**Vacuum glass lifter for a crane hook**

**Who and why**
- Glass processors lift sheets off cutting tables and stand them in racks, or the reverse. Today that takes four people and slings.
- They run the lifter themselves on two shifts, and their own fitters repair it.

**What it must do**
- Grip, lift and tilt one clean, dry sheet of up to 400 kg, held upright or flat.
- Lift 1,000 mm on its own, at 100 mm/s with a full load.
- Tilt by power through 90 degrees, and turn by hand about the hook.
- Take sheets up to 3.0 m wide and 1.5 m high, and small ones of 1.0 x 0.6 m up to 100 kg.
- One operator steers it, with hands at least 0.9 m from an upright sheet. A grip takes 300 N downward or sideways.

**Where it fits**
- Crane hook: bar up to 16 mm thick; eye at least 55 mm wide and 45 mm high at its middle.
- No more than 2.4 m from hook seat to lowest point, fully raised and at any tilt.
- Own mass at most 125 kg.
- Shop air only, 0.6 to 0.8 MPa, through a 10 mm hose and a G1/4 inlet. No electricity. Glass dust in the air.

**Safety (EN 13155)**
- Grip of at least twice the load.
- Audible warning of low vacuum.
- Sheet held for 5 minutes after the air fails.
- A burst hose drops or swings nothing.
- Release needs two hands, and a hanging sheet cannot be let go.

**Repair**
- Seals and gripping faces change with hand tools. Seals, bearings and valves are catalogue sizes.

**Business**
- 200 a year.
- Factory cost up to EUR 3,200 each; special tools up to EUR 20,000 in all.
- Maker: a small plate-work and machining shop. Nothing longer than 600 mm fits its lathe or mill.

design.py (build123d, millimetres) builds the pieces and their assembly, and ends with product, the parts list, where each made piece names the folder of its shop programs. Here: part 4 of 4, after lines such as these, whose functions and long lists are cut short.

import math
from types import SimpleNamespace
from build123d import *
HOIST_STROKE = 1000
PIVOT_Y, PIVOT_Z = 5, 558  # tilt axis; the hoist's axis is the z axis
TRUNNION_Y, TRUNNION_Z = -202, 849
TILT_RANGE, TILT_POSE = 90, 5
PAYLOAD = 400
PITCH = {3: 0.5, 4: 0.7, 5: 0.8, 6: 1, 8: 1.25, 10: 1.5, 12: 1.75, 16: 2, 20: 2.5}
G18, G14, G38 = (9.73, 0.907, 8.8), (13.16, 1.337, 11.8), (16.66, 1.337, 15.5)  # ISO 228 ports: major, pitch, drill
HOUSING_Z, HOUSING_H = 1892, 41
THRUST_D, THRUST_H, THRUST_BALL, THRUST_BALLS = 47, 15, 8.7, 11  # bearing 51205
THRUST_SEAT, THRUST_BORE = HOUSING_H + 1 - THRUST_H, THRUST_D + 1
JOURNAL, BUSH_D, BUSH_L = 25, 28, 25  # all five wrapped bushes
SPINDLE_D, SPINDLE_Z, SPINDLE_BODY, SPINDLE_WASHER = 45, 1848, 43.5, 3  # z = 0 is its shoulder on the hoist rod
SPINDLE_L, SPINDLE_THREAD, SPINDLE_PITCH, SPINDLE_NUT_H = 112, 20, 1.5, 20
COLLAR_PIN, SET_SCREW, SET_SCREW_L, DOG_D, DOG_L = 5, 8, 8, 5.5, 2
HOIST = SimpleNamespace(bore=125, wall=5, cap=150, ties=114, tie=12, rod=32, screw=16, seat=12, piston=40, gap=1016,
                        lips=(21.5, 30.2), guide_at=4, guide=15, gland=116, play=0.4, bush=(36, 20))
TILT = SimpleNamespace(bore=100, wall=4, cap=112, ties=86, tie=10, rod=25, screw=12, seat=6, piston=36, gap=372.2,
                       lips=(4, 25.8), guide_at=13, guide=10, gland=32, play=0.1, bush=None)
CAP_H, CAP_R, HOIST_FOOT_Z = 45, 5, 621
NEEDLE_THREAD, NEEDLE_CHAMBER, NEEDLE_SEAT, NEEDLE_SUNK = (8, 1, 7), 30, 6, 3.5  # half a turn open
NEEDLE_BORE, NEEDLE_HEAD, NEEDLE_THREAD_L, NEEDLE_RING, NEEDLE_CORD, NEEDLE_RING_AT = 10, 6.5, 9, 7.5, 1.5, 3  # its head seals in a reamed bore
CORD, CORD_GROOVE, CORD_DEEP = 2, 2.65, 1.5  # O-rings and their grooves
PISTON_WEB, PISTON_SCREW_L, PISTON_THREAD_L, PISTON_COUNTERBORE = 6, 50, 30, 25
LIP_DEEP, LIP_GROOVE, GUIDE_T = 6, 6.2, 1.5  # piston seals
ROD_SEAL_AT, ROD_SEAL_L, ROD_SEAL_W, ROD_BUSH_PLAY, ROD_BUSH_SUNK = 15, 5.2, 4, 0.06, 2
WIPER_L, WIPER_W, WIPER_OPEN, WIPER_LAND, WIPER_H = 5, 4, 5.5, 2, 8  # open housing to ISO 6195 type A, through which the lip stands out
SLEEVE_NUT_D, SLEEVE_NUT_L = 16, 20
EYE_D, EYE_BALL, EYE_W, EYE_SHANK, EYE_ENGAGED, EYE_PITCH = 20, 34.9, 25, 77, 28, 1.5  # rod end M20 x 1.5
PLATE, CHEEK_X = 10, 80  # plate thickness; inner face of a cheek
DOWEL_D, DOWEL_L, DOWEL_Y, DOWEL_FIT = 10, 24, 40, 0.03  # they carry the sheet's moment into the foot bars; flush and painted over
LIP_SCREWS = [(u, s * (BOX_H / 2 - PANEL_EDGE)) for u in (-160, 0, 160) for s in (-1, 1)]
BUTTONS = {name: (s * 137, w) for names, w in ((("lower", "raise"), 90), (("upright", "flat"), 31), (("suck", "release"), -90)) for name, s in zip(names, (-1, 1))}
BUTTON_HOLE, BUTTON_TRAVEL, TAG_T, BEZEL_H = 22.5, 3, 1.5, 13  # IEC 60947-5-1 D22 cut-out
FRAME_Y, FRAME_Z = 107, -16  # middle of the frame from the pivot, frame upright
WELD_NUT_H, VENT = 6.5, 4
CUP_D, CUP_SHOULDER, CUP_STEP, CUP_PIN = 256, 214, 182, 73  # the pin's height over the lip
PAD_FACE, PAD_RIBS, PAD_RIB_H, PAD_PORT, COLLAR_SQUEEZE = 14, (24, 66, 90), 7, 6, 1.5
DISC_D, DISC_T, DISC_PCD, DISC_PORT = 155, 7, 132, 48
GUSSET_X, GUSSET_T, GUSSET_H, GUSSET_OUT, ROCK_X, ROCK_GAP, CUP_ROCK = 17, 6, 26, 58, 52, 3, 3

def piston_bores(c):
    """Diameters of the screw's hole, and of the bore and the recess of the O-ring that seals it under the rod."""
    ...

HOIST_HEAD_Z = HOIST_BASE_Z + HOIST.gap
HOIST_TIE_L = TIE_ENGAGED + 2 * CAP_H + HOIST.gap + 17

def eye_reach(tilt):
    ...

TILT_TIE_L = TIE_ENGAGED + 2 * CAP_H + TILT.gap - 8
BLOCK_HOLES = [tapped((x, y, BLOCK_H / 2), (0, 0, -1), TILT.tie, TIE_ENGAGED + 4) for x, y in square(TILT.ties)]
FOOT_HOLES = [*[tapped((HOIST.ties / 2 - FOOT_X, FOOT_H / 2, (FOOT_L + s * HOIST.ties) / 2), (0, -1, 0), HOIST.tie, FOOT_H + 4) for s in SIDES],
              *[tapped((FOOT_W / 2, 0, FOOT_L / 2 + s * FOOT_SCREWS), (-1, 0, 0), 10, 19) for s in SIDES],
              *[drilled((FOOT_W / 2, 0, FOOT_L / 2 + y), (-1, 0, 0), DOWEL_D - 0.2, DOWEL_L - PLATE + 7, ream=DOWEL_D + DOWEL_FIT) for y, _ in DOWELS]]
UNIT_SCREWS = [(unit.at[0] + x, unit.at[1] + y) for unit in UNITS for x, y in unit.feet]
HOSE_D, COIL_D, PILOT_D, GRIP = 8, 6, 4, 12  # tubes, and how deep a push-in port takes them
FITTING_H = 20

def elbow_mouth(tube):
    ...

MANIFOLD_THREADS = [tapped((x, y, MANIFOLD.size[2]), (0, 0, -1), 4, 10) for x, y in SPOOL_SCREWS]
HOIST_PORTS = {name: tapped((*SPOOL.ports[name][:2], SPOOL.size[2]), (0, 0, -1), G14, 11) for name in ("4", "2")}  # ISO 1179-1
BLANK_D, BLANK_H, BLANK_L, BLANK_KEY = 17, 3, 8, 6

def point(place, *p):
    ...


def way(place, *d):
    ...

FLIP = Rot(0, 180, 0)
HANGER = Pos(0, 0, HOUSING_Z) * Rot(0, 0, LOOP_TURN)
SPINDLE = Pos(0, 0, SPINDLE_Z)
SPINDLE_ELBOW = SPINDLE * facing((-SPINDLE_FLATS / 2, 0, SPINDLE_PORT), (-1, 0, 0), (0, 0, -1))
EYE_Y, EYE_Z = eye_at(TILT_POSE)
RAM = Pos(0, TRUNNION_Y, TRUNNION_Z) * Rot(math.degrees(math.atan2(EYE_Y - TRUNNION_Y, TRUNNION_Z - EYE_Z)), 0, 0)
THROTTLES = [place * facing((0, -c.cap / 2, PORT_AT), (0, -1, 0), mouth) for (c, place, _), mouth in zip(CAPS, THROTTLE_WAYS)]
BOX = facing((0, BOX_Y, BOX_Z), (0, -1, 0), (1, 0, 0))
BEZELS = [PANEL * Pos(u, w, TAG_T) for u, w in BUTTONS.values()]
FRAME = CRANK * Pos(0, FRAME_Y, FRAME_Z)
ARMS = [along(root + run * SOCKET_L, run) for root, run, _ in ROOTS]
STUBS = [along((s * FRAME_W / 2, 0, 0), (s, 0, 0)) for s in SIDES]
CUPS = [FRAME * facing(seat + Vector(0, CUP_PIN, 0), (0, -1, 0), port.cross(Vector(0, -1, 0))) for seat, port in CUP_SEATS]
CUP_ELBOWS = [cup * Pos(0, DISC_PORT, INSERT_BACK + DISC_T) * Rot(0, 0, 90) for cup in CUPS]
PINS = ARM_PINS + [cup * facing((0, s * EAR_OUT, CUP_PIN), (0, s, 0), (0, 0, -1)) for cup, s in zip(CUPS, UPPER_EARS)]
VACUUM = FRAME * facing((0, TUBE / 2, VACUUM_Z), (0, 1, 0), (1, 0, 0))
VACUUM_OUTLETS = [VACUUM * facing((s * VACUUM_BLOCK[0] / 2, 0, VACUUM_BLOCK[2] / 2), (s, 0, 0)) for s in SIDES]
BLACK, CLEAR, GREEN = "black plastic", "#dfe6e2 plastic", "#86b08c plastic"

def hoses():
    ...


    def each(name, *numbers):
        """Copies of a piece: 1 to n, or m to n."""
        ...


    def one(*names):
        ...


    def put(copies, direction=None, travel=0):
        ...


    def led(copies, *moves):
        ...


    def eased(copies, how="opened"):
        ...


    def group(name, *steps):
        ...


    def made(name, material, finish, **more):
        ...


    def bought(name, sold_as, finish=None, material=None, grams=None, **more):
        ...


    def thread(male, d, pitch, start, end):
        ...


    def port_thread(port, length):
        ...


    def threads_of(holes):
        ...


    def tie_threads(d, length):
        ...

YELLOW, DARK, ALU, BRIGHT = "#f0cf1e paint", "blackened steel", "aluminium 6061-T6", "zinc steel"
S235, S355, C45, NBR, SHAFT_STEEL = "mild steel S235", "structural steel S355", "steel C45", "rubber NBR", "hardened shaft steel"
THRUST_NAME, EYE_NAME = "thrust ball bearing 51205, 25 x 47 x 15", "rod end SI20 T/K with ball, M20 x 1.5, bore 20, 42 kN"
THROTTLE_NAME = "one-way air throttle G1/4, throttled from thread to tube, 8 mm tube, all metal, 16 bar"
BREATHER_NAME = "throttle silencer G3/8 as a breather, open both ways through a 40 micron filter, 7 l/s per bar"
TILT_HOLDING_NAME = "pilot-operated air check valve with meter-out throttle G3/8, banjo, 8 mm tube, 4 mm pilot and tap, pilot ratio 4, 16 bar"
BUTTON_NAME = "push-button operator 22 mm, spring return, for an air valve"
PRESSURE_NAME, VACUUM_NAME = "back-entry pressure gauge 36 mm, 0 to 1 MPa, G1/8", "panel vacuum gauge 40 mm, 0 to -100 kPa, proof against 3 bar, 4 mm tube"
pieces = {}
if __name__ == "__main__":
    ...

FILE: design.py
    for entry in [
        *[made(name, S355, DARK) for name in ("Loop", "Crossbar", "Swivel housing", "Lock collar", "Gland retainer")],
        made("Spindle", "alloy steel 42CrMo4", DARK),
        *[made(name, "aluminium 6063-T6", "anodised aluminium") for name in ("Hoist barrel", "Tilt barrel")],
        *[made(name, ALU, "#15171c anodised aluminium") for name in ("Hoist head", "Hoist end cap")],
        *[made(name, ALU, "anodised aluminium") for name in ("Tilt head", "Tilt end cap", "Vacuum manifold")],
        *[made(name, ALU, "aluminium") for name in ("Hoist piston", "Tilt piston", "Valve plate")],
        made("Cup insert", ALU, "grey paint"),
        made("Hoist gland", C45, DARK),
        made("Tilt gland", "phosphor bronze", "bronze"),
        *[made(name, SHAFT_STEEL, "chrome") for name in ("Hoist rod", "Tilt rod")],
        made("Hoist tie rod", C45, BRIGHT, threads=tie_threads(HOIST.tie, HOIST_TIE_L)),
        made("Tilt tie rod", C45, BRIGHT, threads=tie_threads(TILT.tie, TILT_TIE_L)),
        made("Trunnion block", C45, "nickel", threads=threads_of(BLOCK_HOLES)),
        *[made(name, "alloy steel 42CrMo4", DARK) for name in ("Trunnion pin", "Pivot shaft", "Eye pin")],
        made("Bearing housing", C45, DARK),
        *[made(name, S235, BRIGHT) for name in ("Pivot spacer", "Eye spacer")],
        made("Foot bar", S355, YELLOW, threads=threads_of(FOOT_HOLES)),
        *[made(name, S355, YELLOW) for name in ("Cheek", "Cross tie", "Lug", "Crank")],
        *[made(name, S235, YELLOW) for name in ("Boom bar", "Upright", "Rail", "Handle", "Box tab", "Rung", "Middle rung", "Side post",
                                                "Upper post", "Lower post", "Stub", "Socket", "Arm", "Spigot")],
        *[made(name, "steel DC01", YELLOW) for name in ("Box", "Panel")],
        made("Load plate", "aluminium 5052-H32", "anodised aluminium"),
        *[made(name, "aluminium 5052-H32", "white paint") for name in ("Notice plate", "Warning plate")],
        made("Cup pad", NBR, "black rubber"),
        made("Cup disc", "aluminium A356", YELLOW),
        bought("Bush", "wrapped composite bush 25 x 28 x 25", "tin-plated steel", "mild steel strip with sintered bronze and PTFE lining", 23),
        bought("Thrust housing washer", THRUST_NAME, "ground steel", "bearing steel 100Cr6", 41),
        bought("Thrust balls", THRUST_NAME, "bright steel", "bearing steel 100Cr6", 28),
        bought("Thrust shaft washer", THRUST_NAME, "ground steel", "bearing steel 100Cr6", 42),
        bought("Spindle washer", "ISO7089 M20", DARK),
        bought("Spindle nut", "all-metal self-locking nut ISO 10513 M20 x 1.5, class 10", DARK, "steel", 70,
               threads=[thread(False, SPINDLE_THREAD, SPINDLE_PITCH, 0, SPINDLE_NUT_H)]),
        bought("Air coupling", "rotary push-in fitting G1/4, 10 mm tube, straight, 10 bar", "nickel", "brass", 25, threads=port_thread(G14, 7)),
        bought("Spindle elbow", "push-in banjo elbow G1/4 with hexagon socket, 8 mm tube, swivelling, 10 bar", "nickel", "brass", 40, threads=port_thread(G14, 7)),
        bought("Collar pin", f"slotted spring pin ISO 8752 {COLLAR_PIN} x {SPINDLE_D}", DARK, "spring steel", 4),
        bought("Rod bush", "wrapped composite bush 32 x 36 x 20", "tin-plated steel", "mild steel strip with sintered bronze and PTFE lining", 31),
        bought("Set screw", f"dog-point set screw ISO 4028 M{SET_SCREW} x {SET_SCREW_L}, 45H", DARK, "steel", 1.8,
               threads=[thread(True, SET_SCREW, PITCH[SET_SCREW], 0, DOG_L - SET_SCREW_L)]),
        *[entry for c, n in ((HOIST, "Hoist"), (TILT, "Tilt")) for entry in (
            bought(f"{n} piston seal", f"pneumatic piston lip seal {c.bore} x {c.bore - 2 * LIP_DEEP} x 6, NBR", "black rubber", NBR),
            bought(f"{n} guide ring", f"split piston guide ring {c.bore} x {c.guide} x {GUIDE_T}, bronze-filled PTFE", "blue plastic", "PTFE", flexible=True),
            bought(f"{n} barrel O-ring", f"ORING {c.bore + c.wall - CORD}x{CORD}", "black rubber", NBR),
            bought(f"{n} piston O-ring", f"ORING {piston_bores(c)[1]}x{CORD}", "black rubber", NBR),
            bought(f"{n} piston screw", f"ISO4762 M{c.screw}x{PISTON_SCREW_L}", DARK),
            bought(f"{n} rod seal", f"pneumatic rod lip seal {c.rod} x {c.rod + 2 * ROD_SEAL_W} x 5, NBR", "black rubber", NBR),
            bought(f"{n} wiper", f"rod wiper seal {c.rod} x {c.rod + 2 * WIPER_W} x {WIPER_L}/{WIPER_H}, NBR", "black rubber", NBR))],
        bought("Cushion seal", "pneumatic cushion lip seal 40 x 50 x 4.8, NBR", "black rubber", NBR),
        bought("Gland O-ring", "ORING 43x2", "black rubber", NBR),
        bought("Tie rod washer", "ISO7089 M12", BRIGHT),
        bought("Tie rod nut", "ISO4032 M12", BRIGHT),
        bought("Sleeve nut", "tie-rod sleeve nut M10, 16 x 20, hexagon socket", BRIGHT, "steel", 20,
               threads=[thread(False, TILT.tie, PITCH[TILT.tie], -SLEEVE_NUT_L, -6.5)]),
        bought("Cushion needle", "cylinder cushion needle M8 x 1, self-locking, with O-ring groove", DARK, "steel", 8,
               threads=[thread(True, *NEEDLE_THREAD[:2], -NEEDLE_HEAD, -NEEDLE_HEAD - NEEDLE_THREAD_L)]),
        bought("Needle O-ring", f"ORING {NEEDLE_RING}x{NEEDLE_CORD}", "black rubber", NBR),
        bought("Needle circlip", "bore circlip DIN 472 11 x 1, groove 11.4 x 1.1", "blackened spring steel", "spring steel", 0.3),
        bought("Holding valve", "pilot-operated air check valve with throttle and hand release G3/8, 8 mm tube, 4 mm pilot, 4 mm cylinder tap with 0.4 mm orifice, 16 bar",
               "#15171c anodised aluminium", "aluminium", 95, threads=port_thread(G38, 9)),
        bought("Breather stem", BREATHER_NAME, "nickel", "brass", 55, threads=port_thread(G38, 8)),
        bought("Breather body", BREATHER_NAME, BLACK, "pbt", 4),
        bought("Throttle stem", THROTTLE_NAME, "nickel", "brass", 45, threads=port_thread(G14, 8)),
        bought("Throttle body", THROTTLE_NAME, "#15171c anodised aluminium", "aluminium", 18),
        bought("Tilt holding stem", TILT_HOLDING_NAME, "nickel", "brass", 55, threads=port_thread(G38, 8)),
        bought("Tilt holding body", TILT_HOLDING_NAME, "#15171c anodised aluminium", "aluminium", 32),
        *[bought(name, "cable tie 4.8 x 200, nylon, 220 N", BLACK, "pa66", 1, flexible=True) for name in ("Cable tie", "Bundle tie", "Boom tie")],
        bought("Dowel", f"ISO2338 {DOWEL_D}x{DOWEL_L}", YELLOW),
        bought("Crank dowel", f"ISO2338 {DOWEL_D}x{2 * PLATE}", YELLOW),
        bought("Jam nut", "ISO4035 M20x1.5", BRIGHT),
        bought("Rod end", EYE_NAME, BRIGHT, "zinc steel", 286, threads=[thread(False, EYE_D, EYE_PITCH, EYE_SHANK, EYE_SHANK - 33)]),
        bought("Rod end ball", EYE_NAME, "chrome", "bearing steel", 94),
        bought("End washer", "penny washer M8 x 30 x 1.5", BRIGHT, "steel", 8),
        *[bought(name, f"ISO4762 {size}", DARK) for name, size in (
            ("Retainer screw", "M8x25"), ("Reserve screw", "M6x16"), ("Store screw", "M6x16"), ("Cheek screw", "M10x25"), ("Housing screw", "M6x20"), ("End screw", "M8x16"),
            ("Regulator screw", "M5x12"), ("Boom screw", "M6x25"), ("Box screw", "M6x20"), ("Valve screw", "M4x40"), ("Manifold screw", "M3x25"))],
        *[bought(name, f"ISO4762 {size}", BRIGHT) for name, size in (("Clamp screw", "M8x12"), ("Cup screw", "M6x16"))],
        *[bought(name, f"ISO7380 {size}", BRIGHT) for name, size in (("Unit screw", "M4x8"), ("Panel screw", "M4x8"), ("Cross screw", "M3x8"), ("Crank screw", "M8x20"))],
        bought("Filter regulator", "air filter-regulator with bracket, 8 mm push-in elbows and G1/8 gauge port, 10 bar", "aluminium", "aluminium", 260,
               threads=[{"male": False, "d": G18[0], "pitch": G18[1], "from": [-18, 0, -8], "to": [-11, 0, -8]}]),
        bought("Pressure gauge", PRESSURE_NAME, "black paint", "steel", 50, threads=port_thread(G18, 6)),
        bought("Pressure dial", PRESSURE_NAME, "white paint", "aluminium", 2),
        bought("Pressure needle", PRESSURE_NAME, "black paint", "aluminium", 0.1),
        bought("Clinch nut", "CLINCH M4", BRIGHT),
        bought("Box grommet", "rubber grommet for a 35 mm hole, 35 x 28, 1.5 mm panel", "black rubber", "rubber", 5),
        bought("Post grommet", "rubber grommet for an 18 mm hole, 18 x 11, 3 mm panel", "black rubber", "rubber", 2),
        bought("Valve manifold", "two-station air valve manifold G1/4 with silencers and two pressure outlets, 10 bar",
               "anodised aluminium", "aluminium", 340, threads=threads_of(MANIFOLD_THREADS)),
        bought("Cylinder valve", "5/3 closed-centre air-piloted spool valve G1/4 with push-in pilot fittings, 10 bar", "light grey paint", "aluminium", 200,
               threads=threads_of(HOIST_PORTS.values())),
        bought("Blanking plug", "blanking plug G1/4 with hexagon socket and sealing ring, 16 bar", "nickel", "brass", 13,
               threads=[thread(True, *G14[:2], -BLANK_H, -BLANK_H - BLANK_L)]),
        bought("Tilt valve", "5/3 exhaust-centre air-piloted spool valve G1/4 with push-in fittings, 10 bar", "light grey paint", "aluminium", 230),
        bought("Vacuum valve", "3/2 double air-piloted balanced poppet valve for vacuum G1/4, detented, with blow-off restrictor, -1 to 10 bar", "light grey paint", "aluminium", 220),
        bought("Ejector", "air-saving vacuum ejector with check valve and silencer, on at -68 and off at -75 kPa, 120 l/min", "dark grey plastic", "pbt", 210),
        bought("Vacuum reserve", "vacuum reservoir 2.5 l with mounting straps and push-in ports", "stainless steel", "stainless steel", 1500),
        bought("Air store", "air reservoir 2.5 l with mounting straps and a push-in port, 10 bar", "stainless steel", "stainless steel", 1500),
        bought("Air receiver", "air reservoir 0.25 l with inlet check valve and push-in ports, 10 bar", "stainless steel", "stainless steel", 270),
        bought("Vacuum monitor", "vacuum-operated 5/2 air switch, set to -60 kPa, 4 mm tube, 8 bar", "dark grey plastic", "pbt", 70),
        bought("Whistle", "pneumatic signal whistle 90 dB, 3 l/min, 4 mm tube, 8 bar", "nickel", "brass", 40),
        bought("Pulse valve", "pneumatic one-shot valve 0.3 s with through port, 4 mm tube, 8 bar", "dark grey plastic", "pbt", 45),
        bought("Vacuum filter", "vacuum filter 30 micron, 8 mm tube, with gauge port on its dirty side, -1 to 5 bar", "white plastic", "pc", 60),
        *[bought(name, "three-way push-in junction, 4 mm tube, 10 bar", BLACK, "pbt", 12) for name in ("Lowering junction", "Release junction")],
        bought("Release lock", "pressure-operated 3/2 air valve, normally open, set to shut above 1.2 bar, 4 mm tube, 10 bar", "dark grey plastic", "pbt", 60),
        bought("Shuttle valve", "pneumatic shuttle valve with a through port on one inlet, 4 mm tube, 8 bar", "dark grey plastic", "pbt", 30),
        bought("Button tag", "legend holder for a 22 mm push button", BLACK, "abs", 1),
        bought("Button bezel", BUTTON_NAME, BLACK, "pa66", 12, threads=[thread(True, 22, 1, -2, -14)]),
        bought("Black button", BUTTON_NAME, BLACK, "pa66", 8),
        bought("Red button", BUTTON_NAME, "#c0281e plastic", "pa66", 4),
        bought("Button valve", "3/2 normally closed panel air valve, M22 x 1 collar, 4 mm tube, 8 bar",
               "light grey paint", "aluminium", 85, threads=[thread(False, 22, 1, 0, -12)]),
        bought("Vacuum gauge", VACUUM_NAME, "black paint", "steel", 70, threads=[thread(True, 40, 1, 0, -12)]),
        bought("Vacuum dial", VACUUM_NAME, "white paint", "aluminium", 2),
        bought("Vacuum needle", VACUUM_NAME, "black paint", "aluminium", 0.1),
        bought("Gauge nut", "panel ring nut M40 x 1", BLACK, "pa66", 4, threads=[thread(False, 40, 1, 0, 6)]),
        bought("Weld nut", "hexagon weld nut M8, DIN 929", YELLOW, "mild steel", 6, threads=[thread(False, 8, PITCH[8], 0, WELD_NUT_H)]),
        bought("Tube plug", "square ribbed insert for 50 x 50 x 2 tube", BLACK, "polyethylene", 14),
        bought("Pin", "clevis pin ISO 2341 B 10 x 90", BRIGHT, "steel", 63),
        bought("Pin ring", "split ring 25, wire 1.6", "stainless steel", "stainless steel", 1.2),
        bought("Manifold inlet", "push-in pneumatic fitting G1/8, 8 mm tube, straight, 10 bar", "nickel", "brass", 15, threads=port_thread(G18, 5)),
        bought("Manifold outlet", "push-in pneumatic fitting G1/8, 6 mm tube, straight, 10 bar", "nickel", "brass", 12, threads=port_thread(G18, 5)),
        bought("Cross fitting", "self-sealing push-in cross union with mounting ear, 6 mm tube, 10 bar", "nickel", "brass", 30),
        bought("Cup elbow", "vacuum holding valve G1/8, banjo with hexagon socket, 6 mm tube, opens to blow-off at 1 bar", BLACK, "pbt", 20, threads=port_thread(G18, 5)),
    ]:
        pieces.update(entry)

    X, Y, Z = Vector(1, 0, 0), Vector(0, 1, 0), Vector(0, 0, 1)
    RAM_UP, FRAME_UP, FRAME_BACK = way(RAM), way(FRAME), way(FRAME, 0, 1, 0)
    HEADS = [*each("Black button", 5), "Red button-1"]
    bodies = {
        "hanger": one("Loop", "Crossbar", "Swivel housing", "Bush", "Thrust housing washer"),
        "ball cage": one("Thrust balls"),
        "spindle": [*one("Thrust shaft washer", "Spindle", "Spindle washer", "Spindle nut", "Air coupling", "Spindle elbow", "Lock collar", "Collar pin",
                         "Hoist rod", "Hoist piston", "Hoist guide ring", "Hoist piston screw", "Hoist piston O-ring"),
                    *each("Hoist piston seal", 2), *each("Set screw", 2)],
        "mast": [*one("Hoist barrel", "Hoist head", "Hoist end cap", "Hoist gland", "Gland O-ring", "Hoist rod seal", "Hoist wiper",
                      "Gland retainer", "Rod bush", "Cross tie", "Bundle tie", "Boom tie", "Holding valve", "Breather stem", "Breather body",
                      "Throttle stem", "Throttle body", "Blanking plug",
                      "Filter regulator", "Pressure gauge", "Pressure dial", "Pressure needle", "Lowering junction", "Release junction",
                      "Box", "Box grommet", "Valve plate", "Valve manifold", "Vacuum valve", "Ejector", "Vacuum reserve", "Air store", "Vacuum filter",
                      "Cylinder valve", "Tilt valve", "Air receiver", "Vacuum monitor", "Whistle", "Pulse valve", "Release lock", "Shuttle valve",
                      "Panel", "Load plate", "Warning plate", "Vacuum gauge", "Vacuum dial", "Vacuum needle", "Gauge nut"),
                 *[c for name in ("Hoist barrel O-ring", "Cushion needle", "Needle O-ring", "Needle circlip", "Cushion seal", "Cheek", "Foot bar",
                                  "Regulator screw", "Boom bar", "Upright", "Rail", "Handle",
                                  "Box tab", "Notice plate") for c in each(name, 2)],
                 *[c for name in ("Hoist tie rod", "Tie rod washer", "Tie rod nut", "Cable tie", "Bearing housing", "Dowel", "Box screw",
                                  "Retainer screw", "Reserve screw", "Store screw", "Valve screw") for c in each(name, 4)],
                 *[c for name in ("Cheek screw", "Button tag", "Button bezel", "Button valve", "Clinch nut") for c in each(name, 6)],
                 *[c for name in ("Housing screw", "Boom screw", "Panel screw") for c in each(name, 8)], *each("Bush", 2, 5), *each("Unit screw", len(UNIT_SCREWS))],
        "tilt cylinder": [*one("Trunnion block", "Tilt head", "Tilt end cap", "Tilt barrel", "Tilt gland", "Tilt rod seal", "Tilt wiper"),
                          "Gland O-ring-2", *each("Trunnion pin", 2), *each("Tilt barrel O-ring", 2), *each("Cushion seal", 3, 4),
                          *each("Tilt tie rod", 4), *each("Sleeve nut", 4), *each("Tilt holding stem", 2), *each("Tilt holding body", 2),
                          *[c for name in ("Cushion needle", "Needle O-ring", "Needle circlip") for c in each(name, 3, 4)],
                          *[f"{name}-{k}" for name in ("End washer", "End screw") for k in (2, 4)]],
        "tilt rod": [*one("Tilt rod", "Tilt piston", "Tilt guide ring", "Tilt piston screw", "Tilt piston O-ring", "Jam nut", "Rod end"), *each("Tilt piston seal", 2)],
        "frame": [*one("Middle rung", "Upper post", "Lower post", "Pivot shaft", "Eye pin", "Rod end ball", "Vacuum manifold", "Manifold inlet", "Post grommet"),
                  *[c for name in ("Rung", "Side post", "Stub", "Lug", "Crank", "Pivot spacer", "Eye spacer", "Manifold screw",
                                   "Manifold outlet", "Cross fitting", "Cross screw") for c in each(name, 2)],
                  *[c for name in ("Socket", "Arm", "Spigot", "Crank dowel") for c in each(name, 4)],
                  *[c for name in ("Weld nut", "Crank screw", "Tube plug", "Clamp screw") for c in each(name, 6)],
                  *each("Pin", 4), *each("Pin ring", 4), *[f"{name}-{k}" for name in ("End washer", "End screw") for k in (1, 3, 5, 6)]],
        **{f"cup {k}": [*[f"Cup {name}-{k}" for name in ("pad", "insert", "disc", "elbow")], *each("Cup screw", 6 * k - 5, 6 * k), f"Pin-{k + 4}", f"Pin ring-{k + 4}"]
           for k in range(1, 7)},
        **{f"{name} button": [head] for name, head in zip(BUTTONS, HEADS)},
    }

    CARRIERS = [*each("Arm", 4), *each("Stub", 2)]
    FRAME_WELDS = [*[(f"Rung-{r}", f"Side post-{p}") for r in (1, 2) for p in (1, 2)], ("Rung-1", "Lower post-1"), ("Rung-2", "Upper post-1"),
                   *[("Middle rung-1", c) for c in (*each("Side post", 2), "Lower post-1", "Upper post-1", *each("Lug", 2))], *zip(each("Stub", 2), each("Side post", 2)),
                   *[(f"Socket-{k + 1}", f"Rung-{k % 2 + 1}") for k in range(4)], *[(f"Socket-{k + 1}", f"Side post-{k // 2 + 1}") for k in range(4)],
                   *zip(each("Weld nut", 6), [*each("Socket", 4), *each("Stub", 2)])]
    BOOM_WELDS = [*[(f"Rail-{r}", f"{name}-{k}") for r in (1, 2) for name in ("Upright", "Handle") for k in (1, 2)], *zip(each("Boom bar", 2), each("Upright", 2))]
    # The spindle's tail, the set screws, the tie rods and the piston, retainer, cheek, boom, crank, end and cup screws are set with thread locker, which no join names
    joins = [
        # MIG fillets; each spigot is welded all round its arm's mouth and plug-welded twice on the cups' side; the box's tabs by TIG
        *[[a, b, "weld"] for a, b in [("Loop-1", "Swivel housing-1"), ("Loop-1", "Crossbar-1"), *FRAME_WELDS, *BOOM_WELDS, *zip(each("Spigot", 4), each("Arm", 4)),
                                      *[(c, "Box-1") for c in each("Box tab", 2)]]],
        *[[a, b, "press"] for a, b in [*zip(each("Bush", 5), ["Swivel housing-1", *each("Bearing housing", 4)]),
                                       *[(c, "Trunnion block-1") for c in each("Trunnion pin", 2)],
                                       *[(f"Dowel-{k}", f"Cheek-{(k + 1) // 2}") for k in range(1, 5)],
                                       *[(f"Crank dowel-{k}", f"{name}-{(k + 1) // 2}") for k in range(1, 5) for name in ("Lug", "Crank")],
                                       ("Rod bush-1", "Hoist gland-1"), ("Collar pin-1", "Lock collar-1"), ("Collar pin-1", "Spindle-1"),
                                       *[(c, "Box-1") for c in each("Clinch nut", 6)], *zip(each("Tube plug", 6), CARRIERS)]],
        # Each circlip is 11.8 across when free, and springs against its groove's root
        *[[a, b, "clamp"] for a, b in zip(each("Needle circlip", 4), one("Hoist head", "Hoist end cap", "Tilt head", "Tilt end cap"))],
        *[[f"{name} {a}-1", f"{name} {b}-1", "press"] for name in ("Pressure", "Vacuum") for a, b in (("needle", "dial"), ("dial", "gauge"))],
        *[[c, "Panel-1", "glue"] for c in [*one("Load plate", "Warning plate"), *each("Notice plate", 2)]],
        *[[a, b, "overmould"] for a, b in zip(each("Cup pad", 6), each("Cup insert", 6))],
        *[[a, b, "rests"] for a, b in zip(each("Pin", 10), [*each("Socket", 4), *each("Cup disc", 6)])],  # dropped in from above; the rings keep them in
        *[[a, b, "linked"] for a, b in zip(each("Pin ring", 10), each("Pin", 10))],
        *[[f"Cable tie-{k}", f"Hoist tie rod-{1 + (k > 3)}", "tie"] for k in range(1, 5)],
        *[[c, "Boom bar-1", "tie"] for c in one("Bundle tie", "Boom tie")],
    ]

    # Seals are stretched or folded into their grooves, and the pads are pressed and vulcanised on their inserts
    def piston_steps(n, up):
        return group(f"{n} piston rod", put(f"{n} piston-1"), eased(each(f"{n} piston seal", 2)), eased(f"{n} guide ring-1"), put(f"{n} piston O-ring-1", up, 35),
                     put(f"{n} rod-1", up, 35), put(f"{n} piston screw-1", -up, 90))

    def head_steps(n, k, out, bush=(), retainer=()):
        return [group(f"{n} gland", put(f"{n} gland-1"), *bush, eased(one(f"{n} rod seal", f"{n} wiper")), eased(f"Gland O-ring-{k}")),
                group(f"{n} head", put(f"{n} head-1"), put(f"@{n} gland", out, 20), *retainer,
                      put(f"{n} barrel O-ring-1", -out, 20), eased(f"Cushion seal-{2 * k - 1}"))]

    def port_steps(first, name, throttles, out):
        needles = (first, first + 1)
        return [*[group(f"needle {k}", put(f"Cushion needle-{k}"), eased(f"Needle O-ring-{k}")) for k in needles], *[put(f"@needle {k}", out, 35) for k in needles],
                eased(each("Needle circlip", *needles)), *[put([f"{name} stem-{k}", f"{name} body-{k}"], out, 15) for k in throttles]]

    def cheek_steps(k, side):
        return [*[group(f"bearing {n}", put(f"Bearing housing-{n}"), put(f"Bush-{n + 1}", X * side, 30)) for n in (2 * k - 1, 2 * k)],
                group(f"cheek {k}", put(f"Cheek-{k}"), put(each("Dowel", 2 * k - 1, 2 * k), X * -side, 15),
                      *[put(f"@bearing {n}", X * -side, 10) for n in (2 * k - 1, 2 * k)],
                      put(each("Housing screw", 4 * k - 3, 4 * k), X * side, 25))]

    def end_steps(numbers, side):
        return [put([f"{name}-{k}" for k in numbers], X * side, 25) for name in ("End washer", "End screw")]

    order = [
        group("hanger", put("Swivel housing-1"), put("Loop-1", Z, 50), put("Crossbar-1", way(HANGER, 0, 1, 0), 20)),
        group("ladder", put("Middle rung-1"), put("Lug-1", -FRAME_BACK, 50), put("Lug-2", -FRAME_BACK, 50),
              put(one("Upper post", "Lower post"), FRAME_BACK, 60), put(each("Side post", 2), FRAME_BACK, 60),
              put("Rung-1", -FRAME_UP, 20), put("Rung-2", FRAME_UP, 20), put(each("Stub", 2), FRAME_BACK, 60),
              put(each("Socket", 4), FRAME_BACK, 60), put(each("Weld nut", 6), -FRAME_BACK, 15)),
        *[group(f"arm {k}", put(f"Arm-{k}"), put(f"Spigot-{k}", -way(place), 80)) for k, place in enumerate(ARMS, 1)],
        group("boom", put("Rail-1"), put(each("Upright", 2), Z, 20), put("Rail-2", Z, 20), put(each("Boom bar", 2), Y, 20), put(each("Handle", 2), -Y, 20)),
        group("swivel", put("@hanger"), put("Bush-1", -Z, 30), put("Spindle-1", -Z, 85),
              led(one("Thrust housing washer", "Thrust balls", "Thrust shaft washer"), Z * 42, way(HANGER, 0, 60, 0)),
              *[led(copy, Z * 30, way(HANGER, 0, 60, 0)) for copy in one("Spindle washer", "Spindle nut")], put("Air coupling-1", Z, 12), put("Spindle elbow-1", -X, 15)),
        piston_steps("Hoist", Z),
        *head_steps("Hoist", 1, Z, [put("Rod bush-1", Z, 35)], [put("Gland retainer-1", Z, 110), put(each("Retainer screw", 4), Z, 30)]),
        piston_steps("Tilt", -RAM_UP),
        *head_steps("Tilt", 2, -RAM_UP),
        group("tilt cylinder", put("Trunnion block-1"), put("Trunnion pin-1", -X, 35), put("Trunnion pin-2", X, 35),
              put("@Tilt head", RAM_UP, 30), put("Tilt barrel-1", RAM_UP, 20),
              put("@Tilt piston rod", RAM_UP, 900), group("tilt end", put("Tilt end cap-1"), put("Tilt barrel O-ring-2", -RAM_UP, 20), eased("Cushion seal-4")),
              put("@tilt end", RAM_UP, 20),
              put(each("Tilt tie rod", 4), RAM_UP, 500), put(each("Sleeve nut", 4), RAM_UP, 25), *port_steps(3, "Tilt holding", (1, 2), way(THROTTLES[2])),
              put("Jam nut-1", -RAM_UP, 45), put(one("Rod end", "Rod end ball"), -RAM_UP, 35)),
        *cheek_steps(1, -1), *cheek_steps(2, 1),
        group("cup frame", put("@ladder"), put(each("Crank", 2), -FRAME_BACK, 110),
              put(each("Crank dowel", 2), -X, 25), put(each("Crank dowel", 3, 4), X, 25), put(each("Crank screw", 3), -X, 25),
              put(each("Crank screw", 4, 6), X, 25), put("Post grommet-1", -FRAME_BACK, 10),
              group("manifold", put("Vacuum manifold-1"), put("Manifold inlet-1", -FRAME_BACK, 10), put("Manifold outlet-1", -X, 10), put("Manifold outlet-2", X, 10)),
              put("@manifold", FRAME_BACK, 30), put(each("Manifold screw", 2), FRAME_BACK, 30),
              put(each("Cross fitting", 2), FRAME_BACK, 20), put(each("Cross screw", 2), FRAME_BACK, 15)),
        *[group(f"cup {k}", put(f"Cup insert-{k}"), eased(f"Cup pad-{k}", "poured"), put(f"Cup disc-{k}", -FRAME_BACK, 15),
                put(each("Cup screw", 6 * k - 5, 6 * k), -FRAME_BACK, 20),
                put(f"Cup elbow-{k}", -FRAME_BACK, 10)) for k in range(1, 7)],
        group("panel", put("Panel-1"), put([*one("Load plate", "Warning plate"), *each("Notice plate", 2)], -Y, 10), put(each("Button tag", 6), -Y, 10),
              *[put([f"Button bezel-{k}", head], -Y, 20) for k, head in enumerate(HEADS, 1)], put(each("Button valve", 6), Y, 20),
              put(one("Vacuum gauge", "Vacuum dial", "Vacuum needle"), -Y, 45), put("Gauge nut-1", Y, 45)),
        group("box", put("Box-1"), put(each("Box tab", 2), -Y, 10),
              *[led(f"Clinch nut-{k}", Y * 5, way(BOX, -u / 4, -w / 4, 0), Y * -20) for k, (u, w) in enumerate(LIP_SCREWS, 1)], put("Box grommet-1", Y, 10)),
        put("Hoist end cap-1"), put("Hoist barrel O-ring-2", Z, 20), eased("Cushion seal-2"), put("Hoist barrel-1", Z, 20),
        put("@Hoist piston rod", Z, 1100), put("@Hoist head", Z, 200),
        put(each("Foot bar", 2), -Z, 20), put(each("Hoist tie rod", 4), Z, 1150), put(each("Tie rod washer", 4), Z, 25),
        put(each("Tie rod nut", 4), Z, 25), *port_steps(1, "Breather", (1,), -X), put("Holding valve-1", -X, 15),
        put("Lock collar-1", Z, 20), put("@swivel", Z, 45), put("Set screw-1", -X, 15), put("Set screw-2", X, 15), put("Collar pin-1", Y, 50),
        put("@cheek 1", -X, 40), put(each("Cheek screw", 2), -X, 30), put("Cross tie-1", Y, 40), put("Cheek screw-3", -X, 30),
        put("@tilt cylinder", X, 250), put("@cheek 2", X, 40), put(each("Cheek screw", 4, 6), X, 30),
        put("@cup frame", -FRAME_UP, 450), put(each("Pivot spacer", 2), -Y, 260), put("Pivot shaft-1", -X, 185),
        put(each("Eye spacer", 2), -Y, 50), put("Eye pin-1", -X, 75),
        *end_steps((1, 2, 5), -1), *end_steps((3, 4, 6), 1),
        group("boom with reserve", put("@boom"), put("Vacuum reserve-1", Y, 600), put(each("Reserve screw", 4), Y, 20),
              put("Air store-1", -Z, 150), put(each("Store screw", 4), -Z, 20)),
        put("@boom with reserve", -Y, 120), put(each("Boom screw", 4), -X, 30), put(each("Boom screw", 5, 8), X, 30),
        put("Filter regulator-1", -X, 20), put(each("Regulator screw", 2), -X, 20), put(one("Pressure gauge", "Pressure dial", "Pressure needle"), -X, 15),
        put("@box", -Y, 180), put("Valve plate-1", -Y, 140), put(each("Box screw", 4), -Y, 140),
        put(one("Valve manifold", "Ejector", "Vacuum valve", "Vacuum filter", "Air receiver", "Vacuum monitor", "Whistle", "Pulse valve",
                "Lowering junction", "Release junction", "Release lock", "Shuttle valve"), -Y, 140),
        put(each("Unit screw", len(UNIT_SCREWS)), -Y, 140),
        group("hoist valve", put("Cylinder valve-1"), put("Blanking plug-1", -Y, 15), put(one("Throttle stem", "Throttle body"), -Y, 15)),
        put("@hoist valve", -Y, 120), put("Tilt valve-1", -Y, 120), put(each("Valve screw", 4), -Y, 120), put("@panel", -Y, 60), put(each("Panel screw", 8), -Y, 15),
        *[step for k, place in enumerate(ARMS, 1) for step in (put(f"@arm {k}", way(place), 140), put(f"Pin-{k}", way(PINS[k - 1]), 100))],
        put(each("Clamp screw", 6), -FRAME_BACK, 20),
        *[put(f"Tube plug-{k}", way(place), 20) for k, place in enumerate(ARMS + STUBS, 1)],
        *[step for k in range(1, 7) for step in (put(f"@cup {k}", FRAME_BACK, 60), put(f"Pin-{k + 4}", way(PINS[k + 3]), 100))],
        eased(each("Pin ring", 10)), eased([*each("Cable tie", 4), *one("Bundle tie", "Boom tie")], "tied"),
    ]

    def force(c, mpa, rod=0):
        return math.pi / 4 * (c.bore ** 2 - rod ** 2) * mpa

    AIR, AIR_MOST, SUCTION = 0.6, 0.7, 0.7  # MPa of the least supply, MPa behind the regulator, bar below the atmosphere
    THROTTLED, HAND = 13, 300  # bar behind a throttle, where load and supply press together; N
    UPRIGHT, FLAT = (eye_reach(TILT_POSE) - eye_reach(tilt) for tilt in (0, TILT_RANGE))  # the tilt rod's ends of stroke

    def flow(bar, start, end, bore):
        return {"of": "air", "bar": bar, "in": list(start), "out": list(end), "bore": bore}

    def inside(place, mouth, back):
        return point(place, *(Vector(mouth) - Vector(back) * 2))

    flows = [flow(10 * AIR, inside(SPINDLE, Z * (SPINDLE_L + FITTING_H), Z), inside(SPINDLE_ELBOW, elbow_mouth(HOSE_D), X), 5),
             *[flow(SUCTION, inside(outlet, Z * FITTING_H, Z), inside(VACUUM * FLIP, Z * FITTING_H, Z), 3.5) for outlet in VACUUM_OUTLETS],
             flow(SUCTION, point(CUPS[0], 0, DISC_PORT, PAD_FACE + 2), inside(CUP_ELBOWS[0], elbow_mouth(COIL_D), X), 3)]
    press = lambda name, down=True: {f"{name} button": BUTTON_TRAVEL * down}
    product = {
        "name": "Air-powered vacuum glass lifter, 400 kg",
        "yearly": 200,
        "pieces": pieces,
        "bodies": bodies,
        "joins": joins,
        "tolerances": {"together": [["Cheek", "Foot bar"], ["Lug", "Crank"]]},
        "joints": [
            {"name": "swivel", "type": "hinge", "on": "hanger", "moves": "spindle", "at": [0, 0, HOUSING_Z + BUSH_L / 2], "axis": [0, 0, 1], "holds_by": "hand"},
            {"name": "ball cage", "type": "hinge", "on": "hanger", "moves": "ball cage", "at": [0, 0, HOUSING_Z + THRUST_SEAT + THRUST_H / 2], "axis": [0, 0, 1]},
            {"name": "hoist", "type": "slide", "on": "spindle", "moves": "mast", "at": [0, 0, HOIST_HEAD_Z + CAP_H], "axis": [0, 0, -1], "range": [0, HOIST_STROKE]},
            {"name": "tilt", "type": "hinge", "on": "mast", "moves": "frame", "at": [0, PIVOT_Y, PIVOT_Z],
             "axis": [-1, 0, 0], "range": [-TILT_POSE, TILT_RANGE - TILT_POSE]},
            {"name": "trunnion", "type": "hinge", "on": "mast", "moves": "tilt cylinder", "at": [0, TRUNNION_Y, TRUNNION_Z], "axis": [1, 0, 0]},
            {"name": "tilt stroke", "type": "slide", "on": "tilt cylinder", "moves": "tilt rod", "at": [0, TRUNNION_Y, TRUNNION_Z], "axis": list(RAM_UP),
             "range": [UPRIGHT, FLAT]},
            *[{"name": f"cup {k}", "type": "hinge", "on": "frame", "moves": f"cup {k}", "at": list(point(cup, 0, 0, CUP_PIN)),
               "axis": list(way(cup, 0, 1, 0)), "range": [-CUP_ROCK, CUP_ROCK],
               "slack": True, "holds_by": "load"} for k, cup in enumerate(CUPS, 1)],
            # Each button is pressed by hand and returned by the spring in its unit
            *[{"name": f"{name} button", "type": "slide", "on": "mast", "moves": f"{name} button", "at": list(place.position),
               "axis": [0, 1, 0], "range": [0, BUTTON_TRAVEL], "holds_by": "hand"}
              for name, place in zip(BUTTONS, BEZELS)],
        ],
        "loops": [{"between": ["tilt rod", "frame"], "at": [0, EYE_Y, EYE_Z], "axis": [1, 0, 0]}],
        "stops": [{"joint": "hoist", "at": 0, "between": one("Hoist piston", "Hoist end cap")},
                  {"joint": "hoist", "at": HOIST_STROKE, "between": one("Hoist piston", "Hoist head")},
                  {"joint": "tilt stroke", "at": UPRIGHT, "between": one("Tilt piston", "Tilt head")},
                  {"joint": "tilt stroke", "at": FLAT, "between": one("Tilt piston", "Tilt end cap")}],

        # Rated is at the least supply, peak at the 0.7 MPa at which the regulator caps it.
        # The brakes are the holding valves in the hoist's loaded port and in both tilt ports: they lock the air in when the buttons are let go, the air fails or a hose bursts.
        "drives": [{"joint": "hoist", "by": one("Hoist barrel", "Hoist piston"), "rated": round(force(HOIST, AIR, HOIST.rod)),
                    "peak": round(force(HOIST, AIR_MOST, HOIST.rod)), "speed": 100, "brake": True},
                   {"joint": "tilt stroke", "by": one("Tilt barrel", "Tilt piston"), "rated": round(force(TILT, AIR)),
                    "peak": round(force(TILT, AIR_MOST)), "speed": 60, "brake": True}],
        "tools": [{"on": "Middle rung-1", "at": list(point(FRAME, 0, CUP_PIN, 0)), "payload_kg": PAYLOAD}],
        "carries": [{"on": each("Cup disc", 6), "newtons": round(PAYLOAD * 9.81)}],
        # No electrics: the only supply is shop air at 0.6 to 0.8 MPa, about 400 l/min while hoisting.
        # Supply: air coupling, spindle, spiral hose, filter regulator, 8 mm hose, valve manifold.
        # Pilot air: from the manifold through a check valve into the air receiver and the air store, which keep the whistle and the lower button working when the supply fails.
        # Hoist: single-acting. A closed-centre 5/3 valve, piloted by raise and lower, fills and vents the rod side through port 4 and one 8 mm hose; its port 2 is plugged.
        # Lower also opens the holding valve through its own 4 mm hose. The end cap only breathes, so the lifter sinks by its weight and nothing pushes the loop off the hook.
        # Tilt: an exhaust-centre 5/3 valve, piloted by upright and flat, and two 8 mm hoses; the air in each hose opens the other port's holding valve.
        # The throttle in port 4 meters the hoist's air in, and the three holding valves meter the air out; the breather's needle is locked fully open.
        # The 13 bar that load and supply build up stay in the tilt cylinder, behind 16 bar valves; no hose or spool bears more than the supply.
        # Vacuum: the ejector keeps the reserve charged behind its check valve. The vacuum valve opens it to the filter, the gauge, the manifold, the crosses and the cups.
        # Below 60 kPa the monitor takes the air from raise and upright, and gives it to the whistle.
        # With the air off, reserve and cups (3.8 l) take in 1 l before the upright grip is down to twice the load: 5 minutes at 0.2 l/min, over 10 at the leak test's limit of 0.09.
        # Each cup's holding valve keeps its vacuum if a hose tears or another cup lifts. A cross's port seals itself when an arm's hose is pulled out.
        # Suck sets the vacuum valve by one short pulse, and feeds release while it is held. So release takes both hands, on two buttons that move nothing.
        # It shuts the reserve off, still charged, and blows the cups free.
        # The release lock cuts the vacuum valve's release pilot while the hoist's rod side holds over 1.2 bar, so a sheet is let go only once its weight is off the hoist.
        # It senses through the holding valve's tap and a 4 mm hose; the tap's orifice keeps the load from dropping if that hose tears.
        # Through the shuttle valve, raise feeds the blow-off too, so released cups come off the sheet as the lifter rises. While the vacuum valve grips, it keeps that port shut.
        "cables": hoses(),
        "order": order,
        "show": [{"move": {"tilt stroke": FLAT, **press("flat")}, "seconds": 1.5},
                 {"move": {"hoist": PIVOT_Z - FRAME_Y - CUP_PIN, **press("flat", False), **press("lower")}, "seconds": 0.9},
                 {"move": {**press("lower", False), **press("suck")}, "seconds": 0.3},
                 {"move": {"hoist": 0, **press("suck", False), **press("raise")}, "seconds": 0.9},
                 {"move": {"swivel": 90, "tilt stroke": UPRIGHT, **press("raise", False), **press("upright")}, "seconds": 1.7},
                 {"move": {**press("upright", False), **press("suck"), **press("release")}, "seconds": 0.3},
                 {"move": {"swivel": 0, "tilt stroke": 0, **press("suck", False), **press("release", False)}, "seconds": 1}],
        "stands": False,
        "mounted": ["Loop-1"],
        "spec": {"grams": 112000, "mates": [["Spindle-1", "G1/4"]], "flows": flows,
                 "loads": [*[{"in": copy, "bar": THROTTLED} for copy in one("Hoist barrel", "Tilt barrel")],
                           {"on": "Handle-1", "newtons": HAND, "way": [0, 0, -1]}, {"on": "Handle-2", "newtons": HAND, "way": [1, 0, 0]},
                           {"on": "Cup disc-2", "newtons": round(PAYLOAD * 9.81 / len(ARMS)), "way": list(FRAME_BACK)}]},
    }
